We need an electric multirotor drone that sprays crops, for regional plant-protection services. They buy by tender, so it gets scored on price, on field repairs by seasonal crews and on what it does per hour. Plan on 4,000 a year, with a works cost under 3,000 dollars including one battery. It carries 16 kg of spray mix, weighs 22 kg with battery and no mix, and works 0.13 h per charge at 4.8 kW on average. I want at least 5 L/min, with drop size set independently of flow. The mixes include gritty powders in suspension, and the pumping must survive running dry at the end of every load.

It launches from a trailer deck between side boards 2.3 m apart, and everything must clear them, turning blades included. One person in gloves renews mix and battery in under a minute, without tools or spills. The crews already own chargers and packs, so use those: 12 cells, 44.4 V, 18 Ah, 6 kg. The case is 160 x 96 mm and 310 tall, with shoulders 252 mm up that make it 228 wide. The contacts sit under one shoulder, 99 mm off centre, and there's a latch pocket in the back. It flies its rows by itself, holds its height over the crop and sees obstacles ahead. It lives outdoors in its own spray. It should take a 1.5 m/s touchdown fully loaded, and a chipped blade or broken leg gets changed at the field's edge.

We assemble and test in house. Around us are the usual subcontractors: composites, forging and casting, machining, welding, sheet metal, springs, extrusions, plastics, rubber, printing and circuit boards.

The designer's answer:

**Four rotors between the boards**

The targets add up to 22 + 16 = 38 kg at take-off, or 373 N of lift. Rotor count comes first. Six rotors in a ring with 0.1 m between discs, turned the narrow way, span 2.73 diameters plus 0.17 m, so 2.3 m allows 0.78 m each and 2.9 m² of disc. Four in a square could be 1.1 m each, with 3.8 m². I don't need all of that: four of 914 mm on a 1,104 mm square give 2.6 m², span 2.03 m with their tilt, and leave 0.13 m to each board. Six in that width would have only 2.2 m². So four need less power for their width, and two fewer motors, controllers and arms. What I give up is survival of a motor failure. A quadcopter comes down: can you accept that for the price? It stays open until you answer. Either way the flight computer must hold it within a boundary set farther from people than it can fall, and the crew must stand as far off whenever it launches or lands; that distance is still to be worked out.

At 38 kg each rotor lifts 93 N. Ideal hover power is 93 × √(93/(2 × 1.2 × 0.656)), about 720 W. At 70% efficiency that is 1,030 W, or 4.2 N m at 2,350 rpm. A gearbox would shrink the motor but add wear and noise, so I drive directly. A stator of 80 x 24 mm at 22 kPa of gap shear gives 2π × 0.04² × 0.024 × 22,000 = 5.3 N m. I rate it at 4.5. Two sealed 6001 bearings carry the shaft, and the lower one takes the lift from a circlip.

At 3,100 rpm lift rises with the square of speed to 162 N a rotor. A blade of about 112 g, centred 194 mm from the axis, then pulls 2.3 kN. On the 8 x 7.5 mm bronze bush that is 38 MPa. The blades are moulded in glass-filled nylon. Their root stays 8 mm thick through the clamp, and flutes along the load keep the neck thin enough to mould. They fold by hand on shoulder screws.

**Arms that go round the tank**

Mix and battery are more than half the take-off mass. I want the mix near the rotor centre, so that trim hardly changes as it empties, and both must lift straight out. Arms on the true diagonals would aim at the tank's sump. So the front arms run 32° ahead of the cross axis and the rear arms 55° behind it, and all four end ahead of or beside the sump. The rear pair is longer for it.

The arms are carbon tube, 40 x 36 mm. The same tube in aluminium would add 0.7 kg over the four. At peak lift a rear arm sees 162 N × 0.665 m = 108 N m at its outer clamp, or 50 MPa on 2,160 mm³. Further out, 10 mm holes for the antenna leads leave about 1,490 mm³ for 162 N × 0.505 m = 82 N m, or 55 MPa. Both are low for plain tube, but the holes' edges see a multiple of that. It must be set against the laminate's strength, and a drilled tube loaded until it breaks, before release. The two clamps stand 78 mm apart, so the outer one reacts 162 × 750/78 = 1.6 kN. Hinged arms would put a joint exactly there, and the trailer doesn't need them.

The pin holes at the two ends of each tube stand 3° apart round it, which rolls the pod about its arm. At full load that turns some 5 N of lift sideways on a lever of 0.76 m, which adds about 4 N m to each rotor's yaw moment and nearly doubles it.

For the centre I weigh a moulded carbon shell against two flat plates. The shell needs costly lay-up and has to be cut open for tank and battery. The cost target settles it: two 2.5 mm aluminium plates, laser-cut without tooling, stand 52 mm apart on extruded beams and the arm clamps. All sixteen clamp halves are one die casting, 64,000 a year, which pays for its die. The four motor mounts are likewise one casting.

**Renewing the mix in under a minute**

Filling in place means pouring chemicals over the aircraft. I make the whole tank exchangeable, so the next one is filled while the drone flies. It is blow-moulded polyethylene with a hollow handle, and its sump hangs through both plates. Lowering it opens a ball valve over a socket in a manifold that floats by 2 mm. On lifting, the ball needs 4.4 mm to shut while the O-ring still seals for 8.

The battery drops in behind. Sheet hangers guide it with 0.5 mm of play, and its socket floats by 1 mm, so the contacts don't locate the pack. A slam latch holds each of the two.

Pressure nozzles tie drop size to flow. A toothed disc of 54 mm, turning at up to 16,000 rpm under each rotor, separates the two and uses the downwash. Diaphragm and gear pumps put valves or teeth in the grit. Four peristaltic pumps wet only a tube, may run dry, and shut the line when they stop. Each moves about 2.8 mL a turn, so four at 500 rpm give 5.6 L/min. A tube is changed from below, behind a cover with two screws.

**Keeping current and spray apart**

Full hover takes about 120 A at 38 kg, and 120 × (41.7/38)^1.5 = 138 A at the 41.7 kg it comes to below. The current runs from the battery socket to two copper bars in a covered box between the plates, then through 6 mm² leads inside the arms. The arm leads have no fuses, since a blown one would stop a rotor. Each motor controller is potted and lies inside its cast mount, which takes up its heat. The pod round it is closed, so how hot it runs is to be tested. Hose and loom share the tube and are gripped by a rubber bung at each end; in the rear arms the antenna leads join them at the frame end. The computer and a fused distribution board sit under the canopy, and the pumps' board hangs in a gasketed box below. One radar looks ahead and one looks down.

Covers, pods, legs and pump parts are injection-moulded. That asks for even walls, draft, and screw bosses along the draw. Hangers and bulkhead are bent sheet.

Assembly starts on the bottom plate: beams, battery cradle, bus, finished arms, pumps. The top plate closes it, then come legs, atomizers, canopy, chin and propellers. To change a blade, the propeller comes off by its four hub screws, as the shroud below leaves no room to draw the blade's bolt. A leg is held by three bolts at the frame and two at the skid, though for a front leg the chin and canopy come off first.

**What holds and what doesn't**

- Mass, 22 kg: missed. My piece-by-piece sum is 24.8 kg, plus about 0.9 kg of wire and hose. I see no cheap cure: could you accept 25.7 kg plus sturdier legs and larger stators?
- Payload, 16 kg: missed with plain water. The tank holds close to 15 L, so 16 kg needs a mix of at least 1.07 kg/L. Take-off is then 41.7 kg and hover about 4.6 N m, just over the rated 4.5 until the first kilogram is sprayed. Sturdier legs add to that, so the stator must grow. Peak lift is still 1.6 times weight. Holding 38 kg at take-off would leave 12.3 kg of mix, less what the legs gain. For 16 kg of water the tank must grow to 16 L, and denser mixes must then stop at 16 kg, short of full.
- 0.13 h at 4.8 kW: 624 Wh of the pack's 799. To be tested in flight at the true mass.
- 5 L/min: 5.6 by calculation, to be tested. Separate drop size: met in principle, with the range to be tested. Grit and dry running: to be tested for tube life.
- 2.3 m boards: met standing in the middle, 2.03 m. Sideways drift at lift-off has only 0.13 m, to be tested. A platform on the deck must lift the blades above the boards; its height is to be worked out, and loading gets higher.
- Existing pack: its case fits. Full thrust draws up to 270 A for seconds, and full hover 138 A, through a socket rated at 150 A, to be tested. The flight computer must cap such bursts at the seconds the contacts prove to bear.
- Renewal in a minute without spills: no tools needed; time and drips to be tested in gloves, with the drone up on its platform.
- Row flying, height and obstacle sensing: fitted, to be tested. Life in spray: to be tested.
- Touchdown at 1.5 m/s: missed for now, as there is no reserve. The loaded aircraft brings 47 J to four slim legs that I kept light. They must grow and gain mass; by how much is to be worked out, and a drop test must then show reserve.
- Field repair of blade and leg: possible with hand tools; the time, longest for a front leg, to be tested.
- Cost: not costed. Laser-cut plates, fixed arms and repeated castings serve it, but a priced parts list must show it under 3,000 dollars with one battery before release.

Two more weak spots remain. The tank's wall may thin to about 0.8 mm at the sump's corners, so the parison must be thickened there and first articles measured. The blade's nylon may peak near 53 MPa locally at the bush in hover, and its ribs meet the skin in spots up to 6.3 mm thick. At 3,100 rpm the peak could be 53 × (3,100/2,350)² = 92 MPa, too near damp nylon's strength, so the root must grow round the bush. I'll section first blades for voids and spin them damp to prove their life.

The model below doesn't have these changes yet. Blades, legs, tank, stators, platform and both flight limits must be finished and proven before I release it.

design.py (build123d, millimetres) builds the pieces and their assembly, and ends with product, the parts list, where each made piece names the folder of its shop programs. Its other words: bodies: what moves as one, the first standing still; joins: how the copies of a body hold; joints: a tree, each at 0 in the pose drawn; stops: copies that meet at the end of a range; order: each copy with the way it comes from, and how far; show: about six seconds of the product at work; carries: the load of its use; yearly: how many are made in a year; spec: the ratings, loads, sizes and flows of such a product; drives: what moves each axis; tools: tool points with their payload; balances: it walks, flies, swims or balances; harnesses: wires and cables with their ends, holds and runs, cut to length. Part 1 of 4:

FILE: design.py
"""Crop-spraying quadcopter: four direct-drive rotors, four rotary atomizers, four peristaltic pumps, drop-in tank and battery."""

import math
from functools import cache
from itertools import combinations

from build123d import *


# General
WALL, SHELL, DRAFT, PIN_DRAFT, CAST_DRAFT = 2.5, 2, 1, 0.6, 2
CLEAR_M3, CLEAR_M4, CLEAR_M5 = 3.4, 4.5, 5.5
PILOT_SMALL, PILOT_LARGE = 2.3, 3.3  # for tapping screws 2.9 and 4.2
BOSS_SMALL, BOSS_LARGE = 6, 8.4
CLINCH_HOLE, DRIVER_HOLE = 5.4, 7
SQUEEZE = 0.2  # of flat rubber
FLOAT_EAR, FLOAT_BUSH = 3, (6, 3.3, 16, 1)  # an ear that slides under a flanged bush: shank, its length, flange, its thickness

# Rotor square and arms; distances along an arm count inward from its motor
ROTOR_XY, ARM_Z = 552, 265
FRONT_SWEEP, REAR_SWEEP, POD_ROLL = 32, 55, 3
TUBE_D, TUBE_BORE, TUBE_START = 40, 36, 28
FRONT_TUBE_END, REAR_TUBE_END = 568, 760
FRONT_CLAMPS, REAR_CLAMPS, ANTENNA_AT = (490, 558), (672, 750), 503
CLAMP_W, CLAMP_H, CLAMP_T, CLAMP_PITCH, CLAMP_GAP = 62, 26, 14, 51, 0.5
CLAMP_SINK, CLAMP_BOLT_TAP, CLAMP_SCREW_PITCH, CLAMP_SCREW_TAP = (7.5, 7), 12, 36, 11
PIN_D, PIN_L, PIN_TIP = 4, 8, 17
BUNG_T, POD_BUNG_AT, BUNG_LOOM, BUNG_HOSE, BUNG_COAX = 5, 100, (10, 0, -7), (5.8, 0, 9.5), (2.5, 10.5, 2)  # holes: diameter, y, z
PROPELLER_HEADINGS, BLADE_SWINGS = (52, 119, 79, 21), (0, -2, 5, -3, 0, 0, 0, 0)

# Centre frame
PLATE_T = 2.5
LOWER_Z, UPPER_Z = ARM_Z - CLAMP_H, ARM_Z + CLAMP_H
BELLY_Z, DECK_Z = LOWER_Z - PLATE_T, UPPER_Z + PLATE_T
FRAME_FRONT, FRAME_REAR, PLATE_CORNER = -345, 268, 8
PLATE_SIDE = [(146, FRAME_FRONT), (146, -305), (160, -280), (160, -258), (150, -238), (155, -85), (198, -24), (198, -4), (141, 42), (141, FRAME_REAR)]
PLATE_TONGUE = [(54, -418), (72, FRAME_FRONT)]
TANK_BAY, TANK_BAY_Y, BATTERY_PLAY = (203, 112, 6), 50.5, 0.5
BELLY_WINDOWS = [((64, 28, 8), 78, -312), ((28, 48, 8), 78, -172), ((20, 84, 8), 131, -136)]  # size, x, y
DECK_WINDOWS = [((88, 44, 8), 0, -263), ((56, 28, 8), 0, -346), ((52, 24, 8), 0, -394), ((28, 26, 8), 80, -174)]
BEAM_W, BEAM_WEB, BEAM_FLANGE, BEAM_SCREW_OFF = 15, 3, 4, 9
CROSS_BEAM_L, CROSS_BEAM_SCREWS, CROSS_BEAM_WINDOWS = 280, (-100, -62, 62, 100), (-75, -25, 25, 75)
SIDE_BEAM_L, SIDE_BEAM_SCREWS, SIDE_BEAM_WINDOWS, SIDE_BEAM_AT = 90, (-36, 36), (-20, 20), [(114, -178), (140, 92)]
GROMMET_D, DECK_HOLES_X, DECK_HOLES_Y, BELLY_HOLE = 25, (-82, -36, 0, 36, 82), -208, (0, -244)
HOSE_HOLE, HOSE_X, HOSE_Y, SENSOR_HOLE = 10, (34, 49), -25, (0, -44)
TANK_PADS, TANK_PAD = [(58, -130), (113, 70)], (20, 50, 5)

# Landing gear; a leg's outline is (y, distance up its own plane, corner radius)
LEG_X, LEG_SPLAY, LEG_DEPTH, LEG_WALL, LEG_FLANGE, LEG_RIB = 138, 21, 20, 3.5, 4.5, 2.4
SKID_D, SKID_WALL, SKID_FROM, SKID_TO = 14, 2, -272, 322
FRONT_LEG = [(-168, 9, 0), (-246, 9, 0), (-374, -112, 34), (-289, -245.1, 22), (-232, -245.1, 0), (-232, -223.5, 0), (-278, -223.5, 10), (-344, -115, 28), (-248, -48, 120), (-168, -8, 0)]
REAR_LEG = [(165, 9, 0), (248, 9, 0), (410, -122, 34), (339, -245.1, 22), (284, -245.1, 0), (284, -223.5, 0), (327, -223.5, 10), (380, -125, 28), (262, -51, 120), (165, -8, 0)]
LEG_BOLT_X, LEG_BOLT_Y, LEG_BOLT_PITCH, LEG_BRACES, LEG_BLOCK_W, LEG_WASHER = 126, 220, 22, (4, 5), 20, (12, 4.3, 1)  # ISO 7093
FRONT_LEG_BOLTS, REAR_LEG_BOLTS = ([end * (LEG_BOLT_Y + k * LEG_BOLT_PITCH) for k in (-1, 0, 1)] for end in (-1, 1))
FRONT_SKID_BOLTS, REAR_SKID_BOLTS = (-262, -242), (294, 314)
FOOT_D, FOOT_L, FEET_Y = 28, 54, (-203, 255)

# Canopy: rows of (y, seam x, seam z, edge x, edge z)
CANOPY_ROWS = [(-460, 113, 297, 160, 262), (-420, 107, 325, 160, 283), (-380, 101, 348, 160, 302), (-340, 95, 366, 160, 318),
               (-300, 90, 379, 157, 331), (-260, 85, 387, 149, 343), (-220, 81, 391, 137, 354), (-180, 77, 391, 122, 363)]
CANOPY_CROWN, CANOPY_SKIRT_Z, CANOPY_REAR, SEAM_W, SEAM_DEPTH = 4, 215, -188, 2, 0.7
CANOPY_PLAN = [(73, -449), (106, -415), (170, -353), (170, CANOPY_REAR), (50, CANOPY_REAR), (44, -226)]
CANOPY_ARCH = [(-170, 347.5), (-222, 347.5), (-234, 331), (-285, 322), (-318, 307), (-339, 288), (-340, 240), (-346, 231), (-470, 231), (-470, 200), (-170, 200)]
CANOPY_FRONT_BOSS, CANOPY_REAR_BOSS, CANOPY_SPACER = (40, -410), (119, -205), 20
STAY_TOP, STAY_X, STAY_LEAN, STAY_FOOT_W = 347, 140, 5, 12
STAY_OUTLINE = [(-96, DECK_Z), (-172, STAY_TOP), (-221, STAY_TOP), (-232, 332), (-186, 321), (-144, DECK_Z + WALL), (-144, DECK_Z)]
STAY_SCREWS = [(146, -108), (146, -134)]

# Chin: corners of the right half
CHIN_CORNERS = [(76, -452, 301), (107, -419, 321), (156, -368, 304), (156, -360, 232), (107, -372, 204), (56, -449, 225), (78, -450, 248),
                (108, FRAME_FRONT, 323), (156.6, FRAME_FRONT, 305), (156.6, FRAME_FRONT, 231), (107.5, FRAME_FRONT, 203)]
INTAKE_CORNERS = [(82, -452, 296), (108, -452, 316), (152, -452, 301), (152, -452, 236), (112, -452, 232), (83, -452, 250),
                  (124, FRAME_FRONT - WALL, 296), (126, FRAME_FRONT - WALL, 304), (148, FRAME_FRONT - WALL, 298), (148, FRAME_FRONT - WALL, 239), (124, FRAME_FRONT - WALL, 236)]
FIN_Z, FIN_PLAN = 277, [(84, -435), (151, -366), (151, FRAME_FRONT - 1), (84, FRAME_FRONT - 1)]
VANE, VANE_AT, VANE_LEAN = (38, 2.4, 22), (137, 246), 42
CHEEK_RIB, CHEEK_RIB_X, CHEEK_RIBS_Z = (14, 1.6, 14), 65, range(256, 292, 6)
CHIN_NOTCH = [(84, -418), (100, FRAME_FRONT)]
CHIN_SCREWS = [(133, ARM_Z - 14), (133, ARM_Z)]
RADAR, RADAR_Z, RADAR_BACK, RADAR_SCREW_X = (112, 58, 20), 263, -431, 40
RADAR_POCKET = [(57.5, 232.5), (71, 252), (71, 295)]

# Pod, in its own frame: x out along the arm, z up the motor's axis
POD_PLAN = [(-60, 31), (-30, 56), (30, 56), (60, 36)]
POD_FLOOR, POD_SPLIT, POD_BELT, POD_TOP, POD_DECK = -46, -17, 22, 28, 33
POD_LEVELS = ((POD_FLOOR, 0.58), (POD_SPLIT, 1), (POD_BELT, 0.98), (POD_TOP, 0.93))
POD_RING_D, POD_OPENING, BOWL_FLOOR = (109, 100), 62, 3
HOOD_SCREW, BOWL_SCREWS = 25, [(-22, 39), (-22, -39), (31, 39), (31, -39)]
PHASE_Y, PHASE_Z, PHASE_PITCH, PHASE_NOTCH, WELL_D = 40, 26, 13, (35, 16), 7
NOSE_CORNERS = [(42, 51, 9), (42, 44, 18), (42, 51, -11), (42, 46, -16.5), (65, 45, 7), (65, 39, 16), (65, 45, -10), (65, 40, -15.5), (81, 32, 5), (81, 28, 11), (81, 32, -9), (81, 29, -13)]
NOSE_TIP, NOSE_SCREW_Y, LAMP, LAMP_Z, LAMP_LEAD_Z, LAMP_BACK = 81, 18, (46, 13, 5), -1.5, -3.5, 73
REFLECTOR, REFLECTOR_Z, NOSE_SEAM = (46, 26, 0.3), -1, (1, 0.5)
MOUNT_TOP, MOUNT_PLATE, MOUNT_FROM, MOUNT_TO, MOUNT_W, MOUNT_FINS = 25, 4.5, -32, 52, 68, (21, 40)
SADDLE_D, SADDLE_FROM, SADDLE_SCREWS, SADDLE_SCREW_Y, EAR_D, EAR_H, POD_PIN_AT = 50, -80, (-71, -40), 28, 11, 7, 71
MOTOR_PCD, MOTOR_PILOT, PILOT_DEPTH, COUNTERSINK = 48, 34, 2.3, 11.2

# Rotor motor
SHROUD_D, SHROUD_FROM, SHROUD_SHOULDER, SHROUD_TOP, SHROUD_TOP_D = 98, 36, 77, 84, 86
SHROUD_SLOTS, SHROUD_VANES, SHROUD_PCD = 36, 8, 62
BASE_D, BASE_FLANGE_TOP, BASE_TOP = 60, 34, 68
STATOR_D, STATOR_BORE, STATOR_FROM, STATOR_H, STATOR_SLOTS, END_TURNS = 80, 36, 42, 24, 24, 4
RING_D, RING_BORE, MAGNET_BORE, MAGNETS = 92, 86, 81, 22
BELL_FROM, BELL_TOP, HUB_D, HUB_TOP = 72, 76, 40, 94
SHAFT_D, BEARING_D, BEARING_W, BEARINGS_Z = 12, 28, 8, (28, 60)  # sealed ball bearings 6001 with C3 clearance
CIRCLIP_GROOVE, CIRCLIP_T, WAVE_WASHER = 11.5, 1, (27, 21, 1.2)  # DIN 471; the washer as fitted
CIRCLIP_Z, WAVE_Z, COLLAR_FROM = BEARINGS_Z[0] - CIRCLIP_T, BEARINGS_Z[1] - WAVE_WASHER[2], BEARINGS_Z[1] + BEARING_W

# Propeller: blade rows of (distance from the bolt, leading edge, trailing edge, pitch, thickness, rise)
GRIP_T, GRIP_GAP, GRIP_W, GRIP_END_D, BLADE_BOLT_X, BLADE_BOLT_D, HUB_SCREWS = 3, 10, 36, 26, 38, 8, (24, 18)
BLADE_BOLT_L, BLADE_BOLT_M, BLADE_BOLT_PITCH, BLADE_BOLT_B, BLADE_BOLT_NECK, BLADE_BOLT_NECKW = 16, 6, 1, 11, 4.58, 2.6  # shoulder screw ISO 7379: shoulder and thread
BLADE_BOLT_RELIEF, BLADE_BOLT_HEAD, BLADE_BOLT_K, BLADE_BOLT_HEX, BLADE_BOLT_SOCKET = 2, 13, 5.5, 4, 3.3
BLADE_BUSH, BLADE_SPRING, BLADE_SPRING_GAP, BLADE_NUT_WASHER = (10, 7.5), (16, 8.2, 0.6, 1.05), 0.75, (12, 6.4, 1.6)  # spring: DIN 2093 B, and its fitted height
ROOT_T, ROOT_W, ROOT_L, FOLD_BACK, FOLD_AHEAD = 8, 27, 13, -92, 113
BLADE_ROWS = [(ROOT_L, 15.5, -20, 0, ROOT_T, 0), (20, 16.5, -24, 3, 8.5, -0.3), (32, 18, -35, 14, 8.5, -0.6), (46, 19, -51, 19, 7, 1), (70, 21, -55, 19, 5.6, 2), (110, 22, -53, 17, 4.6, 3), (165, 22, -48, 15, 4.2, 4),
              (230, 21, -41, 12, 3.8, 3), (300, 19, -33, 10, 3.3, 1), (360, 16, -27, 9, 2.8, -2), (398, 14, -25, 8, 2.4, -4), (419, 9, -24, 8, 2, -5)]
BLADE_EDGE, BLADE_CROWN, BLADE_CAMBER, BLADE_NECK = 0.9, 0.1, 0.04, 46  # the sections
FLUTE_STARTS = [(1, 8.5), (6, 3.5), (7, -2), (5.5, -6), (1, -9.5)]  # flutes core the neck from below
FLUTE_Y, FLUTE_PITCH, FLUTE_R, FLUTE_RAMP, FLUTE_FLOORS = 11, 6.5, 0.6, 2, (0.25, 0.25, 0.25, 0, -1.1)  # floors: at the first rows, as shares of half the thickness
BLADE_Z = HUB_TOP + GRIP_T + GRIP_GAP / 2

# Atomizer
NECK_D, NECK_FOOT, FLARE_Z, FLARE_W, ATOMIZER_SCREW_Y = 32, -102, -68, 56, 20
SPINNER_D, SPINNER_L, SPINNER_SHAFT, SPINNER_PCD = 27, 40, 5, 19
FEED_X, FEED_D, FEED_BORE, FEED_FROM, FEED_TOP = -22, 8, 6, NECK_FOOT + 3, POD_FLOOR + BOWL_FLOOR
FEED_CHANNEL, FEED_EAR, FEED_MOUTH = 4.4, 8.6, 25
GUARD_D, GUARD_Z, DISC_D, DISC_Z, DISC_TEETH, DISC_RIBS = 48, -107, 54, -113, 36, 12

# Antennas, heights from the arm's axis
MAST_L, MAST_D, MAST_TOP, STUB_POST_D, STUB_POST, MAST_SCREW_Y, MAST_EAR, MAST_WALL = 36, 30, 46, 24, 34, 29, 4, 3
RTK_BASE_D, RTK_D, RTK_TOP, STUB_D, STUB_END, ANTENNA_STUD = 42, 28, 100, 15, 105, 8

# Tank: corners of the right half
TANK_Z, TANK_ROUND, TANK_BLEND = DECK_Z + TANK_PAD[2], 10, 3
TANK_CORNERS = [(72, -166, TANK_Z), (123, -85, TANK_Z), (122, 102, TANK_Z), (104, 120, TANK_Z),
                (90, -178, 328), (153, -85, 328), (146, 100, 328), (112, 121, 328), (0, -181, 328), (0, 123, 328),
                (92, -176, 404), (153, -85, 388), (143, 100, 368), (106, 121, 400), (0, -179, 406), (0, 123, 428),
                (116, -72, 437), (118, 96, 412), (74, -128, 440), (76, 108, 444), (0, -130, 442), (0, 116, 446), (74, -60, 445), (0, -60, 447)]
SUMP_Z, SUMP_X = 96, 100
SUMP_CORNERS = [(x, y, z) for x, y in ((SUMP_X, -2), (SUMP_X, 103), (0, -4), (0, 105)) for z in (325, SUMP_Z + 0.06 * x)]  # close to 15 litres in all
HANDLE_D, HANDLE_BEND, HANDLE_PATH = 24, 22, [(-126, 425), (-106, 497), (-4, 491), (10, 425)]
BADGE, BADGE_AT, BADGE_LEAN, BADGE_BEVEL = (46, 36, 10, 0.6), (0, -159, 420.7), 36, 60
FILLER_Y, FILLER_D, FILLER_FROM, FILLER_TOP, COLLAR_D, COLLAR_Z = 60, 82, 478, 495, 116, 452
CAP_D, CAP_H, CAP_ROOF, CAP_RIBS, CAP_GASKET_T = 91, 20, 3, 12, 2
CAP_Z = FILLER_TOP + CAP_GASKET_T * (1 - SQUEEZE) + CAP_ROOF - CAP_H
VENT_D, VENT_WALL, VENT_SPAN, VENT_RISE, VENT_GAP, VENT_THREAD = 4, 1, 20, 8, 2, 9
OUTLET_Y, OUTLET_D, OUTLET_Z, OUTLET_BORE = 40, 29, 80, 20
NECK_PITCH, NECK_TURNS, RIDGE_DEPTH, RIDGE_CREST, RIDGE_FLANK, RIDGE_RUN_ON = 4, 2, 1.5, 1.6, 10, 15  # flat closure threads
FILLER_THREAD, OUTLET_THREAD, THREAD_PLAY, GROOVE_W, GROOVE_AHEAD, RELIEF = 482, 83, 0.3, 2.3, 0.12, (1, 4.5)  # the relief counts from a closure's floor
CAP_BORE, VALVE_CUP = FILLER_D + 2 * THREAD_PLAY, OUTLET_D + 2 * THREAD_PLAY
CAP_MOUTH, VALVE_MOUTH = FILLER_D + 4, OUTLET_D + 4
CAP_GROOVE, VALVE_GROOVE = FILLER_THREAD + GROOVE_AHEAD - CAP_Z, OUTLET_THREAD - GROOVE_AHEAD
OUTLET_GASKET, RING_GROOVE, O_RING_Z = (29.2, 23.4, 1.5), (18.9, 2.6), 71  # groove for an O-ring 15 x 2
VALVE_D, VALVE_SEAT, VALVE_TIP, VALVE_ROOM, VALVE_BORE, BALL_D, BALL_Z, STRAINER_H = 38, (64, 68), 61, 12.6, 8, 10, 71.5, 26
FUNNEL_D, FUNNEL_GUIDE, FUNNEL_FROM, FUNNEL_TOP, FUNNEL_WALL = 64, VALVE_D + 2, 74, 93, 1.5

# Latches of tank and battery; in a latch's own frame the bolt shoots along x from the case's face
LATCH, LATCH_BOLT, LATCH_THROW, LATCH_SCREW = (32, 20, 13), (14, 8), 10, (-12, 15)
LATCH_GAP, TANK_LATCH_Y, LATCH_POCKET = 2.5, 72, (28, 22, 10)

# Battery bay, bulkhead and manifold
BATTERY, BATTERY_Y, BATTERY_Z, BATTERY_SHOULDER = (160, 96, 310), 174, 47.5, 114
CRADLE_T, HANGER_T, CRADLE_L, CRADLE_FLANGE, CRADLE_TONGUE = 2.5, 2, 88, 108, (40, -38)
CRADLE_INSIDE, CRADLE_LIP_Y = BATTERY[0] / 2 + BATTERY_PLAY, BATTERY[1] / 2 + BATTERY_PLAY
LIP_X, LIP_END, LIP_LEAD, HANGER_WINDOW = 64, 8, (11, 24), (54, 130, 10)
FLOOR_WINDOWS = [((120, 44, 8), 180), ((44, 50, 8), 92)]  # size, y
SOCKET_X, SOCKET, SOCKET_SCREWS, SOCKET_PINS, SOCKET_FLOAT = 99, (22, 52, 57), 72, 28, 1
CRADLE_BOLTS = [(SOCKET_X, BATTERY_Y + side * SOCKET_SCREWS / 2) for side in (-1, 1)]
STRUT_Y, STRUT_W, STRUT_FORK, STRUT_REACH, STRUT_TOP_BOLT, STRUT_FOOT_BOLT = -10, 34, (66, 32, 11), 22, (10, -24), (25, 3)  # fork: outside, gap, gap's height
SENSOR, SENSOR_Z, SENSOR_LEAD_Z, SENSOR_GLAND = (24, 110, 4.5), 163, 206, 11
BULKHEAD_T, BULKHEAD_W, BULKHEAD_Y, BULKHEAD_TOP, BULKHEAD_FOOT, BULKHEAD_SHELF = 2, 88, -187, 387, -63, -226
BULKHEAD_SCREWS, KEYPAD, KEYPAD_Y, KEYPAD_HOLE = [(38, -180), (38, -72)], (84, 32, 6), -209, 16
MANIFOLD_H, GALLERY_W, MANIFOLD_SCREW, MANIFOLD_FLOAT, WELD_LIP = 7, 18, (30, OUTLET_Y), 2, 1.2
SOCKET_BORE, SOCKET_D, HOSE_D, HOSE_BORE, BARB_L = 16, 23, 6, 4, 10

# Pumps; heights in a pump's own frame count from the underside of the bottom plate
PUMPS_X, PUMP_Y = (29, -29, 87, -87), -96
PUMP_CASE, PUMP_EAR_Y, PUMP_HEAD_SCREW_Y, PUMP_COVER_SCREW, PUMP_LEAD = (56, 70, 84), 41, 28.5, (25.2, 4), (12, -17)
GEAR_D, GEAR_L, GEAR_BOSS, GEAR_PCD, GEAR_SHAFT, GEAR_FLOOR = 36, 68, 22, 28, 8, 3
TRACK_D, TRACK_H, PUMP_TUBE_D, PUMP_TUBE_BORE, PUMP_TUBE_END = 44, 24.5, 9.6, 6.4, 34
ROLLER_D, ROLLER_L, ROLLER_DISH, ROLLER_PCD, ROLLER_PIN, ROLLER_PIN_L, SPOOL_LOBE, SPOOL_T, SPOOL_GAP = 12, 14, 0.6, 26.8, 4, 20, 10, 3.8, 14.4  # the rollers shut the tube's two walls to 2.7
PUMP_MID, PUMP_PORT_X, TUBE_GRIP = -PUMP_CASE[2] - 13, (TRACK_D - PUMP_TUBE_D) / 2, PUMP_TUBE_D / 2 - 0.3

# Electrics
BUS_X, BUS_Y, BUS_PITCH, BUS_APART, BUS_BAR, BUS_H, BUS_EAR = 8, -126, 15, 53, (30, 44, 5), 11, (40, -22)
BUS_BOX, BUS_SKIRT, LUG_SLOT, BUS_COVER_SCREW, BUS_HATCH, FUSE_HOLDER = (46, 104, 30), 3, 11, (12, 0), (68, 114, 14), (14, 44, 14)
BOARD, BOARD_T, BOARD_CORNER, BOARD_HOLES, BOARD_Z, TRAY_H, TRAY_GASKET = (112, 66), 1.6, 3, (104, 58), 6, 12, 1
PLUG_ROW_Y, PLUG_SLOT = 26.5, (94, 11)
SOCKET_BODIES = {"XT30": (10.2, 5.2), "PH 2": (5.9, 4.5), "PH 4": (9.9, 4.5), "PH 8": (17.9, 4.5), "VH 4": (15.8, 8.5)}  # Amass and JST
ROUND_SOCKETS = {5: (7, 5, 10), 8: (10, 5, 12), 12: (16, 4.4, 16.4)}  # IEC 61076-2, by thread: flange, its height, whole height
HUB_Y, SPRAY_Y = -263, -190
ESC, ESC_X, ESC_HOLES, ESC_HOLES_X, ESC_PAD = (75, 60), 10.5, (58, 52), 3.5, (75, 60, 2.5)
TERMINAL_D, TERMINAL_H, POTTING_H, BARRIER_H = 7, 8, 5, 12
CAN_BANK_X, CAN_PITCH, CAN_BANK = 23.5, (13.4, 11.2), (26, 35, 17.5)  # two rows of three capacitors, and the resin round them
ESC_Z = MOUNT_TOP - MOUNT_PLATE - ESC_PAD[2] * (1 - SQUEEZE)
COMPUTER, COMPUTER_Y, COMPUTER_SCREWS, COMPUTER_PLUG_Y = (90, 56, 28), -346, (76, 42), 21
ALTIMETER, ALTIMETER_Y, ALTIMETER_SCREW_X = (70, 48, 18), -309, 24
HUB_ARMS_X, HUB_BATTERY_X, HUB_LINK_X, HUB_FEED_X, HUB_ALTIMETER_X = (42, -42, 33, -33), 24, 9, -9, -22
HUB_KEYPAD_X, HUB_RADAR_X, HUB_SENSOR_X = -24, 24, -39
SPRAY_PUMPS_X, SPRAY_ROW_Y = (22, -22, 44, -44), -12
VOLTS, CAN_PINS = 44.4, ["CANH", "CANL"]
ROTOR_CAN_PINS = ["ROTOR_CANH", "ROTOR_CANL"]
NODE_PINS, COMPUTER_PINS, LINK_PINS = ["+12V", "GND", *CAN_PINS], ["+5V", "+5V", "GND", "GND", *CAN_PINS, *ROTOR_CAN_PINS], ["VPUMP", "GND", *CAN_PINS]
DISC_PINS, LAMP_PINS, PUMP_PINS = ["VDISC", "GND", "DISC"], ["+12V", "LAMP"], [[f"VPUMP{k}", "GND", f"SPEED{k}", f"HALL{k}", f"DIR{k}"] for k in range(1, 5)]
PHASE_POSTS = {phase: (k * PHASE_PITCH - ESC_X, 12.5) for k, phase in enumerate("UVW", -1)}  # from the controller's middle
SUPPLY_POSTS = {"VBAT": (-33.4, -7), "GND": (-33.4, 7)}
ESC_CAN_AT, ESC_DISC_AT, ESC_LAMP_AT = (-25.5, -17.5), (22.8, -23.5), (-33, 18)
TIE_MOUNT, TIES = (19, 19, 4.5), [(45, -200, 90), (-45, -200, 90), (78, -116, 190), (-78, -116, -10), (115, 84, -90), (87, -23, -155)]  # x, y, heading


LOW = (Align.CENTER, Align.CENTER, Align.MIN)
HIGH = (Align.CENTER, Align.CENTER, Align.MAX)
FLIP = Rot(180, 0, 0)


def tan(degrees):
    return math.tan(math.radians(degrees))


def both(points):
    """Points of the right side and their twins on the left."""
    return [(side * x, *rest) for x, *rest in points for side in (1, -1)]


def closed(half):
    """A symmetric outline from its right half."""
    return [*half, *((-x, *rest) for x, *rest in reversed(half))]


def grid(dx, dy, at=(0, 0)):
    return [(at[0] + i * dx / 2, at[1] + j * dy / 2) for i in (1, -1) for j in (1, -1)]


def circle_of(d, count, start=0):
    return [(d / 2 * math.cos(a), d / 2 * math.sin(a)) for a in (math.radians(start + 360 * k / count) for k in range(count))]


def outline(points, radius=0):
    """A flat face through points (x, y) or (x, y, corner radius)."""
    if sum(a[0] * b[1] - a[1] * b[0] for a, b in zip(points, [*points[1:], points[0]])) < 0:
        points = points[::-1]
    with BuildSketch() as flat:
        Polygon(*(p[:2] for p in points), align=None)
        for x, y, *own in points:
            if corner := own[0] if own else radius:
                fillet(flat.vertices().sort_by_distance((x, y, 0))[0], corner)
    return flat.sketch


def turned(profile):
    """A body of revolution about z from (radius, z) points."""
    with BuildPart() as body:
        revolve(Plane.XZ * outline(profile), Axis.Z)
    return body.part


def post(d, root, tip, angle=DRAFT):
    """A round post along z, d across at its tip and growing toward its root."""
    return turned([(0, root), (d / 2 + abs(tip - root) * tan(angle), root), (d / 2, tip), (0, tip)])


def drafted(shape, root, tip, angle=DRAFT):
    """A flat shape raised along z from root to tip, narrowing by the draft angle."""
    foot = Plane((0, 0, root), x_dir=(1, 0, 0), z_dir=(0, 0, tip - root))
    with BuildPart() as block:
        extrude(Pos(0, 0, root) * shape, abs(tip - root), dir=foot.z_dir)
        draft([face for face in block.faces() if abs(face.normal_at().Z) < 0.5], foot, angle)
    return block.part


def pad(length, width, corner, root, tip, angle=DRAFT):
    """A drafted block with round corners that has its sizes at the root."""
    with BuildSketch() as plan:
        RectangleRounded(length, width, max(corner, abs(tip - root) * tan(angle) + 0.3))
    return drafted(plan.sketch, root, tip, angle)


def ring(d, bore, length):
    with BuildPart() as body:
        with BuildSketch():
            Circle(d / 2)
            Circle(bore / 2, mode=Mode.SUBTRACT)
        extrude(amount=length)
    return body.part


def faceted(corners, inset=0):
    """The convex faceted body over these corners, with every facet moved inward by inset."""
    points, facets = [Vector(p) for p in dict.fromkeys(corners)], {}
    for a, b, c in combinations(points, 3):
        normal = (b - a).cross(c - a)
        if normal.length > 1e-6:
            for way in (normal.normalized(), -normal.normalized()):
                (i, j, k), reach = way, way.dot(a)
                if all(i * x + j * y + k * z < reach + 1e-6 for x, y, z in corners):
                    facets[round(i, 5), round(j, 5), round(k, 5)] = Plane(a - way * inset, z_dir=way)
    with BuildPart() as body:
        Box(2000, 2000, 2000)
        for facet in facets.values():
            split(bisect_by=facet, keep=Keep.BOTTOM)
    return body.part


def mirrored(shape, plane=Plane.YZ):
    with BuildPart() as twin:
        mirror(shape, about=plane)
    return twin.part


# ---- Canopy and chin


@cache
def canopy_body(inset=0):
    """The canopy's form before it is trimmed: a crowned centre panel between two seams, shoulders and cheeks."""
    sections = []
    for k, (y, seam_x, seam_z, edge_x, edge_z) in enumerate(CANOPY_ROWS):
        before, after = CANOPY_ROWS[max(k - 1, 0)], CANOPY_ROWS[min(k + 1, len(CANOPY_ROWS) - 1)]
        rise, fall = (after[2] - before[2]) / (after[0] - before[0]), (seam_z - edge_z) / (edge_x - seam_x)
        top = seam_z - inset * math.hypot(1, rise, fall / 2)
        seam = [(seam_x, top)] if inset else [(seam_x - SEAM_W, top), (seam_x - SEAM_W / 2, top - SEAM_DEPTH), (seam_x, top)]
        half = [*seam, (edge_x - inset, edge_z + inset * (fall - math.hypot(1, rise, fall))), (edge_x - inset + (edge_z - CANOPY_SKIRT_Z) * tan(DRAFT), CANOPY_SKIRT_Z - inset)]
        with BuildSketch(Plane.XZ.offset(-y)) as section:
            with BuildLine():
                Polyline(*closed(half))
                ThreePointArc(half[0], (0, top + CANOPY_CROWN), (-half[0][0], top))
            make_face()
        sections.append(section.sketch)
    with BuildPart() as body:
        loft(sections)
    return body.part


@cache
def canopy_trim():
    with BuildPart() as trim:
        add(drafted(outline(closed(CANOPY_PLAN)), CANOPY_SKIRT_Z, CANOPY_SKIRT_Z + 200, PIN_DRAFT))
        extrude(Plane.YZ * outline(CANOPY_ARCH), 200, both=True, mode=Mode.SUBTRACT)
    return trim.part


@cache
def canopy_bosses():
    with BuildPart() as bosses:
        for at, z, depth in ((CANOPY_FRONT_BOSS, DECK_Z + CANOPY_SPACER, 17.5), (CANOPY_REAR_BOSS, STAY_TOP, 15)):
            with Locations(*both([at])):
                add(post(BOSS_LARGE, z + 40, z, PIN_DRAFT))
                add(post(PILOT_LARGE - 0.2, z, z + depth, PIN_DRAFT), mode=Mode.SUBTRACT)
        add(canopy_body(WALL / 2), mode=Mode.INTERSECT)
    return bosses.part


def make_canopy():
    with BuildPart() as canopy:
        add(canopy_body())
        add(canopy_trim(), mode=Mode.INTERSECT)
        add(canopy_body(WALL), mode=Mode.SUBTRACT)
        add(canopy_bosses())
    return canopy.part


def make_canopy_spacer():
    return ring(8, CLEAR_M4, CANOPY_SPACER)


@cache
def chin_body(inset=0):
    """The chin's faceted form with its two intakes and the radar's pocket; inset gives the room behind it."""
    pocket = [(x + (y - RADAR_BACK) * -tan(DRAFT), y, z + math.copysign((y - RADAR_BACK) * tan(DRAFT), z - RADAR_Z)) for x, z in RADAR_POCKET for y in (RADAR_BACK, RADAR_BACK - 40)]
    intake = faceted(INTAKE_CORNERS, -inset)
    with BuildPart() as body:
        add(faceted(both(CHIN_CORNERS), inset))
        if inset:
            extrude(body.faces().sort_by(Axis.Y)[-1], inset)
        add([intake, mirrored(intake), faceted(both(pocket), -inset)], mode=Mode.SUBTRACT)
        if not inset:
            fin = faceted([(x, y, FIN_Z + way * (1.1 + (y - FIN_PLAN[0][1]) * tan(0.6))) for x, y in FIN_PLAN for way in (1, -1)])
            vane = Plane.XZ.offset(1 - FRAME_FRONT) * Pos(VANE_AT) * Rot(0, 0, VANE_LEAN) * pad(*VANE[:2], 0.6, 0, VANE[2])
            ribs = [Plane.XZ.offset(-RADAR_BACK) * Pos(CHEEK_RIB_X, z) * pad(*CHEEK_RIB[:2], 0.6, 0, CHEEK_RIB[2]) for z in CHEEK_RIBS_Z]
            add([fin, vane, *ribs, *map(mirrored, (fin, vane, *ribs))])
    return body.part


def make_chin():
    with BuildPart() as chin:
        add(chin_body())
        add(chin_body(WALL), mode=Mode.SUBTRACT)
        extrude(Plane.XY.offset(CHIN_CORNERS[1][2] - 10) * outline(closed(CHIN_NOTCH)), 20, mode=Mode.SUBTRACT)  # open under the canopy
        with BuildSketch(Plane.XZ.offset(-FRAME_FRONT)):
            with Locations(*both(CHIN_SCREWS)):
                Circle(CLEAR_M3 / 2)
        extrude(amount=WALL, mode=Mode.SUBTRACT)
        with BuildSketch(Plane.XZ.offset(-RADAR_BACK)):
            with Locations(*both([(RADAR_SCREW_X, RADAR_Z)])):
                Circle(CLEAR_M3 / 2)
            with Locations((0, RADAR_Z)):
                RectangleRounded(24, 16, 3)
        extrude(amount=-WALL, mode=Mode.SUBTRACT)
    return chin.part


def stay_body(inset=0):
    """The wedge from which a stay is hollowed: leaning outer face, sloping back and flat top."""
    (foot_y, _), (knee_y, _), front = *STAY_OUTLINE[:2], STAY_OUTLINE[3][0] - 10
    slope = (foot_y - knee_y) / (STAY_TOP - DECK_Z)
    side = [(foot_y + 10 * slope, DECK_Z - 10), (knee_y, STAY_TOP), (front, STAY_TOP), (front, DECK_Z - 10)]
    return faceted([(x, y, z) for y, z in side for x in (90, STAY_X - (z - DECK_Z) * tan(STAY_LEAN))], inset)


@cache
def make_right_stay():
    rear, front = STAY_OUTLINE[0][0], STAY_OUTLINE[3][0]
    with BuildPart() as stay:
        add(stay_body())
        add(stay_body(WALL), mode=Mode.SUBTRACT)
        extrude(Plane.YZ * outline(STAY_OUTLINE), 200, mode=Mode.INTERSECT)
        extrude(outline([(STAY_X - 12, rear), (STAY_X - 36, front), (STAY_X + 1, front), (STAY_X + 1, rear)]), STAY_TOP + 1, mode=Mode.INTERSECT)
        inner, outer, heel, toe = STAY_X - WALL / 2, STAY_X + STAY_FOOT_W, rear - 4, STAY_OUTLINE[-1][0]
        extrude(Plane.XY.offset(DECK_Z) * outline([(inner, heel), (outer, heel, 4), (outer, toe, 4), (inner, toe)]), WALL)
        with Locations(*((x, y, DECK_Z) for x, y in STAY_SCREWS), (*CANOPY_REAR_BOSS, STAY_TOP - WALL)):
            Cylinder(CLEAR_M4 / 2, WALL, align=LOW, mode=Mode.SUBTRACT)
    return stay.part


def make_left_stay():
    return mirrored(make_right_stay())


# ---- Pod shells


def pod_scale(z):
    """How much the pod's plan has narrowed at a height within its belt."""
    return 1 - (1 - POD_LEVELS[2][1]) * (z - POD_SPLIT) / (POD_BELT - POD_SPLIT)


@cache
def pod_body(inset=0, foot=POD_LEVELS[:2]):
    return faceted([(x * k, side * y * k, z) for z, k in foot + POD_LEVELS[2:] for x, y in POD_PLAN for side in (1, -1)], inset)


@cache
def hood_body(inset=0):
    foot, top = (d / 2 - inset for d in POD_RING_D)
    with BuildPart() as body:
        add(pod_body(inset, ((POD_FLOOR, pod_scale(POD_FLOOR)),)))
        split(bisect_by=Plane.XY.offset(POD_SPLIT))
        add(turned([(0, POD_BELT - 1), (foot, POD_BELT - 1), (foot - 0.2, POD_TOP - 1 - inset / 2), (top + inset / 2, POD_DECK - inset), (0, POD_DECK - inset)]))
    return body.part


def make_pod_hood():
    with BuildPart() as hood:
        add(hood_body())
        add(hood_body(SHELL), mode=Mode.SUBTRACT)
        with BuildSketch(Plane.YZ.offset(POD_PLAN[1][0])):  # notch over the motor mount's saddle
            Circle(SADDLE_D / 2 + 0.3)
            add(outline(closed([(SADDLE_D / 2 + 1.3, POD_SPLIT - 1), (SADDLE_D / 2 + 0.25, 1.5)])))
        extrude(amount=-40, mode=Mode.SUBTRACT)
        with Locations(*grid(2 * HOOD_SCREW, 2 * HOOD_SCREW)):
            add(post(7, POD_DECK - SHELL, MOUNT_TOP))
            Cylinder(CLEAR_M3 / 2, POD_DECK, align=LOW, mode=Mode.SUBTRACT)
        with BuildSketch(Plane.XY.offset(POD_DECK)):  # way for the motor's foot and leads
            Circle(POD_OPENING / 2)
            with Locations((0, PHASE_Y - 7)):
                RectangleRounded(PHASE_NOTCH[0] + 1, 24, 5)
        extrude(amount=-SHELL, mode=Mode.SUBTRACT)
        with BuildSketch(Plane.YZ.offset(MOUNT_TO)):  # nose screws and lamp lead
            with Locations(*both([(NOSE_SCREW_Y, LAMP_Z)])):
                Circle(CLEAR_M3 / 2)
            with Locations((0, LAMP_LEAD_Z)):
                Circle(5)
        extrude(amount=20, mode=Mode.SUBTRACT)
    return hood.part


@cache
def bowl_body(inset=0):
    """The bowl's form with its four screw wells; inset gives the room inside."""
    with BuildPart() as body:
        add(pod_body(inset))
        split(bisect_by=Plane.XY.offset(POD_SPLIT), keep=Keep.BOTTOM)
        if inset:
            split(bisect_by=Plane.XY.offset(POD_FLOOR + BOWL_FLOOR))
        with Locations(*BOWL_SCREWS):
            add(post(WELL_D + 1.6 * inset, POD_FLOOR, CLAMP_GAP - SHELL + inset), mode=Mode.SUBTRACT)
    return body.part


def make_pod_bowl():
    with BuildPart() as bowl:
        add(bowl_body())
        add(bowl_body(SHELL), mode=Mode.SUBTRACT)
        with Locations(*BOWL_SCREWS):
            add(post(WELL_D + 1.6 * SHELL, POD_SPLIT, CLAMP_GAP))
            add(post(WELL_D, POD_FLOOR, CLAMP_GAP - SHELL), mode=Mode.SUBTRACT)
            Cylinder(CLEAR_M3 / 2, 10, mode=Mode.SUBTRACT)
        with BuildSketch(Plane.YZ.offset(POD_PLAN[1][0])):
            Circle(SADDLE_D / 2 + 0.3)
        extrude(amount=-40, mode=Mode.SUBTRACT)
        with BuildSketch(Plane.XY.offset(POD_FLOOR)):
            Circle(7)
            with Locations((FEED_X, 0)):
                Circle(FEED_D / 2 + 0.1)
            with Locations((0, ATOMIZER_SCREW_Y), (0, -ATOMIZER_SCREW_Y)):
                Circle(CLEAR_M3 / 2)
            with Locations((12, 26), (12, -26)):  # drains
                Circle(1.5)
        extrude(amount=BOWL_FLOOR, mode=Mode.SUBTRACT)
    return bowl.part


@cache
def nose_body(inset=0):
    with BuildPart() as body:
        add(faceted([(x, side * y, z) for x, y, z in NOSE_CORNERS for side in (1, -1)], inset))
        if inset:
            extrude(body.faces().sort_by(Axis.X)[0], inset)
        with Locations(Plane.YZ.location * Pos(0, LAMP_Z)):
            add(pad(LAMP[0] + 1 + 2 * inset, LAMP[1] + 1 + 2 * inset, 3 + inset, NOSE_TIP, LAMP_BACK - inset), mode=Mode.SUBTRACT)
    return body.part


def nose_seams():
    with BuildPart() as seams:
        with Locations((0, 0, LAMP_Z)), GridLocations(0, 2 * LAMP[0] + 6, 1, 2):
            Box(2 * NOSE_TIP, LAMP[0], NOSE_SEAM[0])
        add(nose_body(NOSE_SEAM[1]), mode=Mode.SUBTRACT)
    return seams.part


def make_pod_nose():
    with BuildPart() as nose:
        add(nose_body())
        add(nose_body(SHELL), mode=Mode.SUBTRACT)
        add(nose_seams(), mode=Mode.SUBTRACT)
        with Locations(*(Plane.YZ.location * Pos(y, z) for y, z in both([(NOSE_SCREW_Y, LAMP_Z)]))):
            add(post(BOSS_SMALL, LAMP_BACK - SHELL, MOUNT_TO, PIN_DRAFT))
            add(post(PILOT_SMALL - 0.3, MOUNT_TO, LAMP_BACK - SHELL - 1, PIN_DRAFT), mode=Mode.SUBTRACT)
        with BuildSketch(Plane.YZ.offset(LAMP_BACK)):
            with Locations((0, LAMP_LEAD_Z)):
                Circle(4)
        extrude(amount=-SHELL, mode=Mode.SUBTRACT)
        add(pod_body(), mode=Mode.SUBTRACT)
    return nose.part


def make_lamp():
    with BuildPart() as lamp:
        with BuildSketch():
            RectangleRounded(*LAMP[:2], 3)
        extrude(amount=LAMP[2])
        fillet(lamp.edges().group_by(Axis.Z)[-1], 1.5)
    return lamp.part


def make_reflector():
    with BuildPart() as reflector:
        with BuildSketch():
            RectangleRounded(*REFLECTOR[:2], 2)
        extrude(amount=REFLECTOR[2])
    return reflector.part


def shroud_body(inset=0):
    r = SHROUD_D / 2 - inset
    return turned([(0, SHROUD_FROM), (r, SHROUD_FROM), (r - (SHROUD_SHOULDER - SHROUD_FROM) * tan(DRAFT), SHROUD_SHOULDER - inset / 3),
                   (SHROUD_TOP_D / 2 - inset / 2, SHROUD_TOP - inset), (0, SHROUD_TOP - inset)])


def make_motor_shroud():
    with BuildPart() as shroud:
        add(shroud_body())
        add(shroud_body(SHELL), mode=Mode.SUBTRACT)
        with BuildSketch(Plane.XY.offset(SHROUD_SHOULDER)):
            Circle(HUB_D / 2 + 0.2)
        extrude(amount=10, mode=Mode.SUBTRACT)
        with PolarLocations(SHROUD_TOP_D / 2 + 5, SHROUD_SLOTS):
            add(pad(8.2, 4.8, 0.6, SHROUD_TOP, SHROUD_SHOULDER, 2 * DRAFT), mode=Mode.SUBTRACT)
        with Locations(*circle_of(SHROUD_PCD, 4, 45)):
            add(post(7, SHROUD_TOP - SHELL, BELL_TOP))
            add(post(CLEAR_M3, SHROUD_TOP, BELL_TOP, PIN_DRAFT), mode=Mode.SUBTRACT)
        with PolarLocations(SHROUD_PCD / 2 + 1, SHROUD_VANES, 180 / SHROUD_VANES):  # fan vanes
            add(pad(17, 1.4, 0.4, SHROUD_TOP - SHELL, BELL_TOP + 1))
    return shroud.part


# ---- Propeller


def blade_point(row, u, share):
    """u runs from the leading to the trailing edge: share 1 is the back, 0 the mean line, -1 the face."""
    x, lead, trail, pitch, thick, rise = row
    edge = BLADE_EDGE + (ROOT_T - BLADE_EDGE) * (max(BLADE_NECK - max(x, ROOT_L), 0) / (BLADE_NECK - ROOT_L)) ** 2  # the root's flanks thin out along the neck
    crown = abs(share) * BLADE_CROWN * edge
    y, fullness = lead - crown + (trail - lead + 2 * crown) * u, 2.6 * math.sqrt(u) * (1 - u)
    camber = BLADE_CAMBER * min(pitch / 8, 1) * (lead - trail) * (4 * u * (1 - u) - 0.8)
    return Vector(x, y, rise + y * tan(pitch) + camber + share * (edge + (thick - edge) * fullness) / 2)


def blade_curve(row, share):
    return Edge.make_spline([blade_point(row, u, share) for u in (0, 0.04, 0.14, 0.33, 0.55, 0.8, 1)], parameters=list(range(7)))


def blade_section(row, flat=False):
    """Back and face between two crowned edges, which draw from the mould both ways."""
    back, mean, face = (blade_curve(row, share) for share in (1, 0, -1))
    if flat:
        back, face = (Edge.make_line(side @ 0, side @ 1) for side in (back, face))
    return Face(Wire([back, Edge.make_three_point_arc(back @ 1, mean @ 1, face @ 1), face, Edge.make_three_point_arc(face @ 0, mean @ 0, back @ 0)]))


@cache
def blade_flutes():
    """Round-bottomed grooves that lie along the load and run out into the face."""
    mouth = FLUTE_R + ROOT_T * tan(DRAFT)
    with BuildSketch() as groove:
        with BuildLine():
            Polyline((FLUTE_R, -FLUTE_R), (mouth, -ROOT_T), (-mouth, -ROOT_T), (-FLUTE_R, -FLUTE_R))
            ThreePointArc((-FLUTE_R, -FLUTE_R), (0, 0), (FLUTE_R, -FLUTE_R))
        make_face()
    with BuildPart() as flutes:
        for k, start in enumerate(FLUTE_STARTS):
            y = FLUTE_Y - k * FLUTE_PITCH
            floor = [Vector(row[0], y, blade_point(row, (row[1] - y) / (row[1] - row[2]), share).Z) for row, share in zip(BLADE_ROWS, FLUTE_FLOORS)]
            head = Vector(*start, floor[0].Z)
            ramp = [Vector(*start, -ROOT_T / 2 - FLUTE_R), head + (floor[0] - head).normalized() * FLUTE_RAMP]
            loft([Pos(place) * (Plane.YZ * groove.face()) for place in ramp + floor], ruled=True)
    return flutes.part


@cache
def make_ccw_propeller_blade():
    """The root runs on through the neck at its full thickness, and tapers into the aerofoil."""
    eye = blade_section((0, ROOT_W / 2, -ROOT_W / 2, 0, ROOT_T, 0), flat=True)
    with BuildPart() as blade:
        revolve(eye.split(Plane.ZX), Axis.Z, 180)
        for side in (1, -1):
            split(bisect_by=Plane((0.5 - ROOT_W / 2, 0, 0), z_dir=(1, 0, side * tan(DRAFT))))  # flat for the gate
        loft([eye, blade_section(BLADE_ROWS[0], flat=True)], ruled=True)
        loft([blade_section(row) for row in BLADE_ROWS])
        add(blade_flutes(), mode=Mode.SUBTRACT)
        with PolarLocations(9.1, 4, 112.5, 180):  # coring under the washers
            add([post(3.2, side * ROOT_T / 2, side * 1.5, 2 * DRAFT) for side in (1, -1)], mode=Mode.SUBTRACT)
        Cylinder(BLADE_BUSH[0] / 2 - 0.04, ROOT_T, mode=Mode.SUBTRACT)
    return blade.part


def make_cw_propeller_blade():
    return mirrored(make_ccw_propeller_blade(), Plane.XZ)

def make_blade_clamp():
    with BuildPart() as plate:
        with BuildSketch() as flat:
            SlotCenterToCenter(2 * BLADE_BOLT_X, GRIP_END_D)
            add(outline(closed([(18, -GRIP_W / 2, 8), (30, -GRIP_END_D / 2 + 1, 0), (30, GRIP_END_D / 2 - 1, 0), (18, GRIP_W / 2, 8)])))
            fillet([v for v in flat.vertices() if 25 < abs(v.X) < 30], 8)
            Circle(SHAFT_D / 2 + 0.1, mode=Mode.SUBTRACT)
            with Locations(*grid(*HUB_SCREWS)):
                Circle(CLEAR_M4 / 2, mode=Mode.SUBTRACT)
            with Locations(*both([(BLADE_BOLT_X, 0)])):
                Circle(BLADE_BOLT_D / 2, mode=Mode.SUBTRACT)
        extrude(amount=GRIP_T)
    return plate.part


def make_blade_bolt():
    down = (Align.CENTER, Align.CENTER, Align.MAX)
    with BuildPart() as screw:
        with Locations((0, 0, BLADE_BOLT_L + BLADE_BOLT_K)):
            Cylinder(BLADE_BOLT_HEAD / 2, BLADE_BOLT_K, align=down)
        chamfer(screw.edges().group_by(Axis.Z)[-1], 0.04 * BLADE_BOLT_HEAD)
        with BuildSketch(Plane.XY.offset(BLADE_BOLT_L + BLADE_BOLT_K)):
            RegularPolygon(BLADE_BOLT_HEX / 2, 6, major_radius=False)
        extrude(amount=-BLADE_BOLT_SOCKET, mode=Mode.SUBTRACT)
        with Locations((0, 0, BLADE_BOLT_L)):
            Cylinder(0.47 * BLADE_BOLT_D, BLADE_BOLT_RELIEF, align=down)
        with Locations((0, 0, BLADE_BOLT_L - BLADE_BOLT_RELIEF)):
            Cylinder(BLADE_BOLT_D / 2, BLADE_BOLT_L - BLADE_BOLT_RELIEF, align=down)  # the ground shoulder
        chamfer(screw.edges().group_by(Axis.Z)[0], 0.03 * BLADE_BOLT_D)
        Cylinder(BLADE_BOLT_NECK / 2, BLADE_BOLT_NECKW, align=down)
        with Locations((0, 0, -BLADE_BOLT_NECKW)):
            Cylinder(BLADE_BOLT_M / 2, BLADE_BOLT_B - BLADE_BOLT_NECKW, align=down)  # the thread, at its major diameter
        chamfer(screw.edges().group_by(Axis.Z)[0], 0.6 * BLADE_BOLT_PITCH)
    return screw.part


def make_blade_bush():  # shorter than the root, so that the washers press on the blade
    with BuildPart() as bush:
        add(ring(BLADE_BUSH[0], BLADE_BOLT_D + 0.06, BLADE_BUSH[1]))
        chamfer(bush.edges().filter_by(GeomType.CIRCLE), 0.3)
    return bush.part


def make_blade_spring():  # drawn unloaded
    outside, bore, thick, high = BLADE_SPRING
    return turned([(bore / 2, high - thick), (outside / 2, 0), (outside / 2, thick), (bore / 2, high)])


# ---- Atomizer


@cache
def atomizer_form(inset=0):
    """A round neck that flares sideways to its two screws."""
    foot = NECK_D - 2 * inset
    waist, top = (foot + 2 * (z - NECK_FOOT) * tan(DRAFT) for z in (FLARE_Z, POD_FLOOR))
    with BuildPart() as body:
        add(turned([(0, NECK_FOOT + inset), (foot / 2, NECK_FOOT + inset), (top / 2, POD_FLOOR), (0, POD_FLOOR)]))
        with BuildPart():
            add(turned([(0, FLARE_Z), (waist / 2 - 0.5, FLARE_Z), (FLARE_W / 2 - inset * 1.15, POD_FLOOR), (0, POD_FLOOR)]))
            add(pad(top + 1, FLARE_W + 10, 2, POD_FLOOR, FLARE_Z), mode=Mode.INTERSECT)
    return body.part


def feed_nipple():
    """The ear at the neck's foot that roofs the feed ring's trough, with the barb for the feed tube."""
    r, bore = FEED_BORE / 2, FEED_CHANNEL / 2
    with BuildPart() as nipple:
        add(turned([(bore, NECK_FOOT), (8, NECK_FOOT), (8, FEED_FROM - 0.5), (r + 0.2, FEED_FROM + 0.1), (r + 0.2, FEED_FROM + 4.5), (r + 0.5, FEED_FROM + 4.7), (r, FEED_FROM + 9), (bore - 0.2, FEED_FROM + 9)]))
        with BuildSketch():
            with Locations((5, 0)):
                SlotCenterToCenter(10, FEED_EAR)
        extrude(amount=NECK_FOOT, mode=Mode.INTERSECT)
    return nipple.part


def make_atomizer_body():
    with BuildPart() as body:
        add(atomizer_form())
        with Locations((FEED_X, 0)):
            add(feed_nipple())
        add(atomizer_form(SHELL), mode=Mode.SUBTRACT)
        with BuildPart():
            with Locations((0, ATOMIZER_SCREW_Y), (0, -ATOMIZER_SCREW_Y)):
                add(post(BOSS_SMALL, FLARE_Z, POD_FLOOR))
            add(atomizer_form(SHELL / 2), mode=Mode.INTERSECT)
        with Locations((0, ATOMIZER_SCREW_Y, POD_FLOOR), (0, -ATOMIZER_SCREW_Y, POD_FLOOR)):
            Cylinder(PILOT_SMALL / 2, 8.5, align=HIGH, mode=Mode.SUBTRACT)
        with BuildSketch(Plane.XY.offset(NECK_FOOT)):
            Circle(SPINNER_SHAFT / 2 + 2.1)
            with Locations(*circle_of(SPINNER_PCD, 2, 90)):
                Circle(CLEAR_M3 / 2)
        extrude(amount=SHELL, mode=Mode.SUBTRACT)
    return body.part


def make_atomizer_potting():
    """Fills the gap round the motor, whose heat then leaves through the neck into the downwash."""
    with BuildPart() as resin:
        with Locations((0, 0, NECK_FOOT + SHELL)):
            add(ring(FLARE_W, SPINNER_D, FLARE_Z - NECK_FOOT - SHELL))
        add(atomizer_form(SHELL + 0.03), mode=Mode.INTERSECT)
    return resin.part


def make_feed_ring():
    """Covers the disc; its keyhole trough takes the liquid from the feed tube to the opening round the disc's hub."""
    floor = GUARD_Z + SHELL
    with BuildPart() as guard:
        add(post(GUARD_D, GUARD_Z, floor))
        for grow, mode in ((1.5, Mode.ADD), (0, Mode.SUBTRACT)):
            with BuildSketch(Plane.XY.offset(GUARD_Z if grow else NECK_FOOT)):
                Circle(NECK_D / 2 + 0.05 + grow)
                with Locations((FEED_X + 5, 0)):
                    SlotCenterToCenter(10, FEED_EAR + 0.2 + 2 * grow)
            extrude(amount=NECK_FOOT + 3 - GUARD_Z, taper=DRAFT if grow else 0, mode=mode)
        with BuildSketch(Plane.XY.offset(floor)):
            Circle(NECK_D / 2 - 1)
            with Locations((FEED_X / 2, 0)):
                Rectangle(-FEED_X, FEED_CHANNEL)
            with Locations((FEED_X, 0)):
                Circle(FEED_CHANNEL / 2)
        extrude(amount=NECK_FOOT - floor, mode=Mode.SUBTRACT)
        Cylinder(FEED_MOUTH / 2, -GUARD_Z, align=HIGH, mode=Mode.SUBTRACT)
    return guard.part


def flatted(d, flat):
    """The section of a shaft with one flat."""
    with BuildSketch() as section:
        Circle(d / 2)
        with Locations((d - flat, 0)):
            Rectangle(d, d, mode=Mode.SUBTRACT)
    return section.sketch


def make_atomizer_disc():
    with BuildPart() as disc:
        with BuildSketch(Plane.XY.offset(DISC_Z)):
            Circle(DISC_D / 2)
            with PolarLocations(DISC_D / 2, DISC_TEETH):
                Circle(1.4, mode=Mode.SUBTRACT)
        extrude(amount=SHELL)
        with PolarLocations(17, DISC_RIBS, 180 / DISC_TEETH):
            add(pad(16, 1.2, 0.4, DISC_Z + SHELL, DISC_Z + 2 * SHELL))
        add(post(9, DISC_Z + SHELL, NECK_FOOT - 1))
        add(drafted(flatted(SPINNER_SHAFT, 0.5), DISC_Z + SHELL, NECK_FOOT, -PIN_DRAFT), mode=Mode.SUBTRACT)
        Cylinder(CLEAR_M3 / 2, -DISC_Z, align=HIGH, mode=Mode.SUBTRACT)
    return disc.part


def make_feed_tube():
    return ring(FEED_D, FEED_BORE, FEED_TOP - FEED_FROM)


# ---- Arms and antennas


def arm_tube(end, pinned, antenna=False):
    """Along x from its motor end; the frame clamp's pin hole is rolled, which sets the motor's tilt."""
    with BuildPart() as tube:
        with Locations(Plane.YZ.offset(-end)):
            add(ring(TUBE_D, TUBE_BORE, end - TUBE_START))
        with Locations(Pos(-POD_PIN_AT, 0), Pos(-pinned, 0) * Rot(POD_ROLL, 0, 0), Pos(-POD_PIN_AT, 0) * FLIP, Pos(-pinned, 0) * Rot(180 - POD_ROLL, 0, 0)):
            Cylinder(PIN_D / 2 + 0.1, TUBE_D, align=HIGH, mode=Mode.SUBTRACT)
        if antenna:
            with Locations((-ANTENNA_AT - 2, 0)):
                Cylinder(5, 2 * TUBE_D, mode=Mode.SUBTRACT)
    return tube.part


def make_front_arm():
    return arm_tube(FRONT_TUBE_END, FRONT_CLAMPS[1])


def make_rear_arm():
    return arm_tube(REAR_TUBE_END, REAR_CLAMPS[1], antenna=True)


def make_arm_bung():
    """Grips loom, hose and antenna leads in the tube, and keeps them off its cut ends."""
    with BuildPart() as bung:
        with BuildSketch():
            Circle(TUBE_BORE / 2 + 0.2)
            for d, *at in (BUNG_LOOM, BUNG_HOSE, BUNG_COAX):
                with Locations(*dict.fromkeys(both([at]))):
                    Circle(d / 2, mode=Mode.SUBTRACT)
        extrude(amount=BUNG_T)
    return bung.part


def half_round(d, start, end, angle):
    """The upper half of a barrel along x, its ends drafted, standing off the split by the clamping gap."""
    lean = d / 2 * tan(angle)
    with BuildPart() as barrel:
        with Locations(Plane.YZ.offset(start)):
            Cylinder(d / 2, end - start, align=LOW)
        extrude(Plane.XZ * outline([(start, CLAMP_GAP), (end, CLAMP_GAP), (end - lean, d / 2 + CLAMP_GAP), (start + lean, d / 2 + CLAMP_GAP)]), d, both=True, mode=Mode.INTERSECT)
    return barrel.part


def antenna_form(d, top):
    with BuildPart() as form:
        add(half_round(TUBE_D + 2 * MAST_WALL, -MAST_L / 2, MAST_L / 2, DRAFT))
        add(pad(20, 2 * MAST_SCREW_Y + 12, 6, CLAMP_GAP, CLAMP_GAP + MAST_EAR))
        add(post(d, CLAMP_GAP, top, 2 * DRAFT))
    return form.part


def antenna_holder(d, top):
    with BuildPart() as holder:
        add(antenna_form(d, top))
        add(post(d - 2 * WALL, CLAMP_GAP, top - MAST_WALL, 2 * DRAFT), mode=Mode.SUBTRACT)
        Cylinder(TUBE_D / 2, 2 * MAST_L, rotation=(0, 90, 0), mode=Mode.SUBTRACT)
        Cylinder(ANTENNA_STUD / 2 + 0.2, top, align=LOW, mode=Mode.SUBTRACT)
        with Locations((0, MAST_SCREW_Y), (0, -MAST_SCREW_Y)):
            Cylinder(CLEAR_M4 / 2, 20, mode=Mode.SUBTRACT)
    return holder.part


def make_antenna_mast():
    return antenna_holder(MAST_D, MAST_TOP)


def make_antenna_clamp():
    return antenna_holder(STUB_POST_D, STUB_POST)


def make_rtk_antenna():
    high, stud = RTK_TOP - MAST_TOP, ANTENNA_STUD / 2
    with BuildPart() as antenna:
        add(turned([(0, -9), (stud, -9), (stud, 0), (RTK_BASE_D / 2 - 3, 0), (RTK_BASE_D / 2, 3), (RTK_BASE_D / 2, 13), (RTK_D / 2 + 0.5, 20), (RTK_D / 2, high, 3), (0, high)]))
    return antenna.part


def make_radio_antenna():
    long, stud = STUB_END - STUB_POST, ANTENNA_STUD / 2
    with BuildPart() as antenna:
        add(turned([(0, -9), (stud, -9), (stud, 0), (STUB_D / 2 + 1.5, 0), (STUB_D / 2 + 1.5, 8), (STUB_D / 2, 11), (STUB_D / 2, long, 4), (0, long)]))
    return antenna.part


# ---- Landing gear


LEG_ROOT = Plane((0, 0, 0), x_dir=(1, 0, 0), z_dir=(0, 1, tan(LEG_SPLAY)))


def leg_form(points):
    """A right leg lying in its own plane, show face at z = 0, cut off at the top where it meets the frame."""
    with BuildPart() as form:
        add(drafted(outline(points), -LEG_DEPTH, 0))
        fillet([e for e in form.edges().group_by(Axis.Z)[-1] if abs(e.center().X - points[4][0]) > 1 and e.center().Y < -5], LEG_WALL)
        split(bisect_by=LEG_ROOT, keep=Keep.BOTTOM)
    return form.part


def leg_ribs(points, root_bolts):
    """End points of the ribs: a zigzag down each limb against twisting, one across the knee, and gussets between the root's bolts."""
    corner = [Vector(*p[:2]) for p in points]
    knee = corner[7], corner[2]
    hollow = knee[0] + (knee[0] - knee[1]) * 0.3
    ribs = [(knee[1], hollow), *((Vector((a + b) / 2, 10), Vector((a + b) / 2, -50)) for a, b in zip(root_bolts, root_bolts[1:]))]
    for ends, count in zip(((corner[8], corner[1] + (knee[1] - corner[1]) * 0.22), (corner[6], corner[3] + (knee[1] - corner[3]) * 0.06)), LEG_BRACES):
        zigzag = [hollow, *(knee[k % 2] + (ends[k % 2] - knee[k % 2]) * (k / count) for k in range(1, count + 1))]
        ribs += [ends, *zip(zigzag, zigzag[1:])]
    return ribs


def rounded(face, radius):
    """A flat face with its outward corners rounded, however short its edges."""
    with BuildSketch() as flat:
        add(face)
        offset(amount=-radius, kind=Kind.INTERSECTION)
        offset(amount=radius)
    return flat.sketch
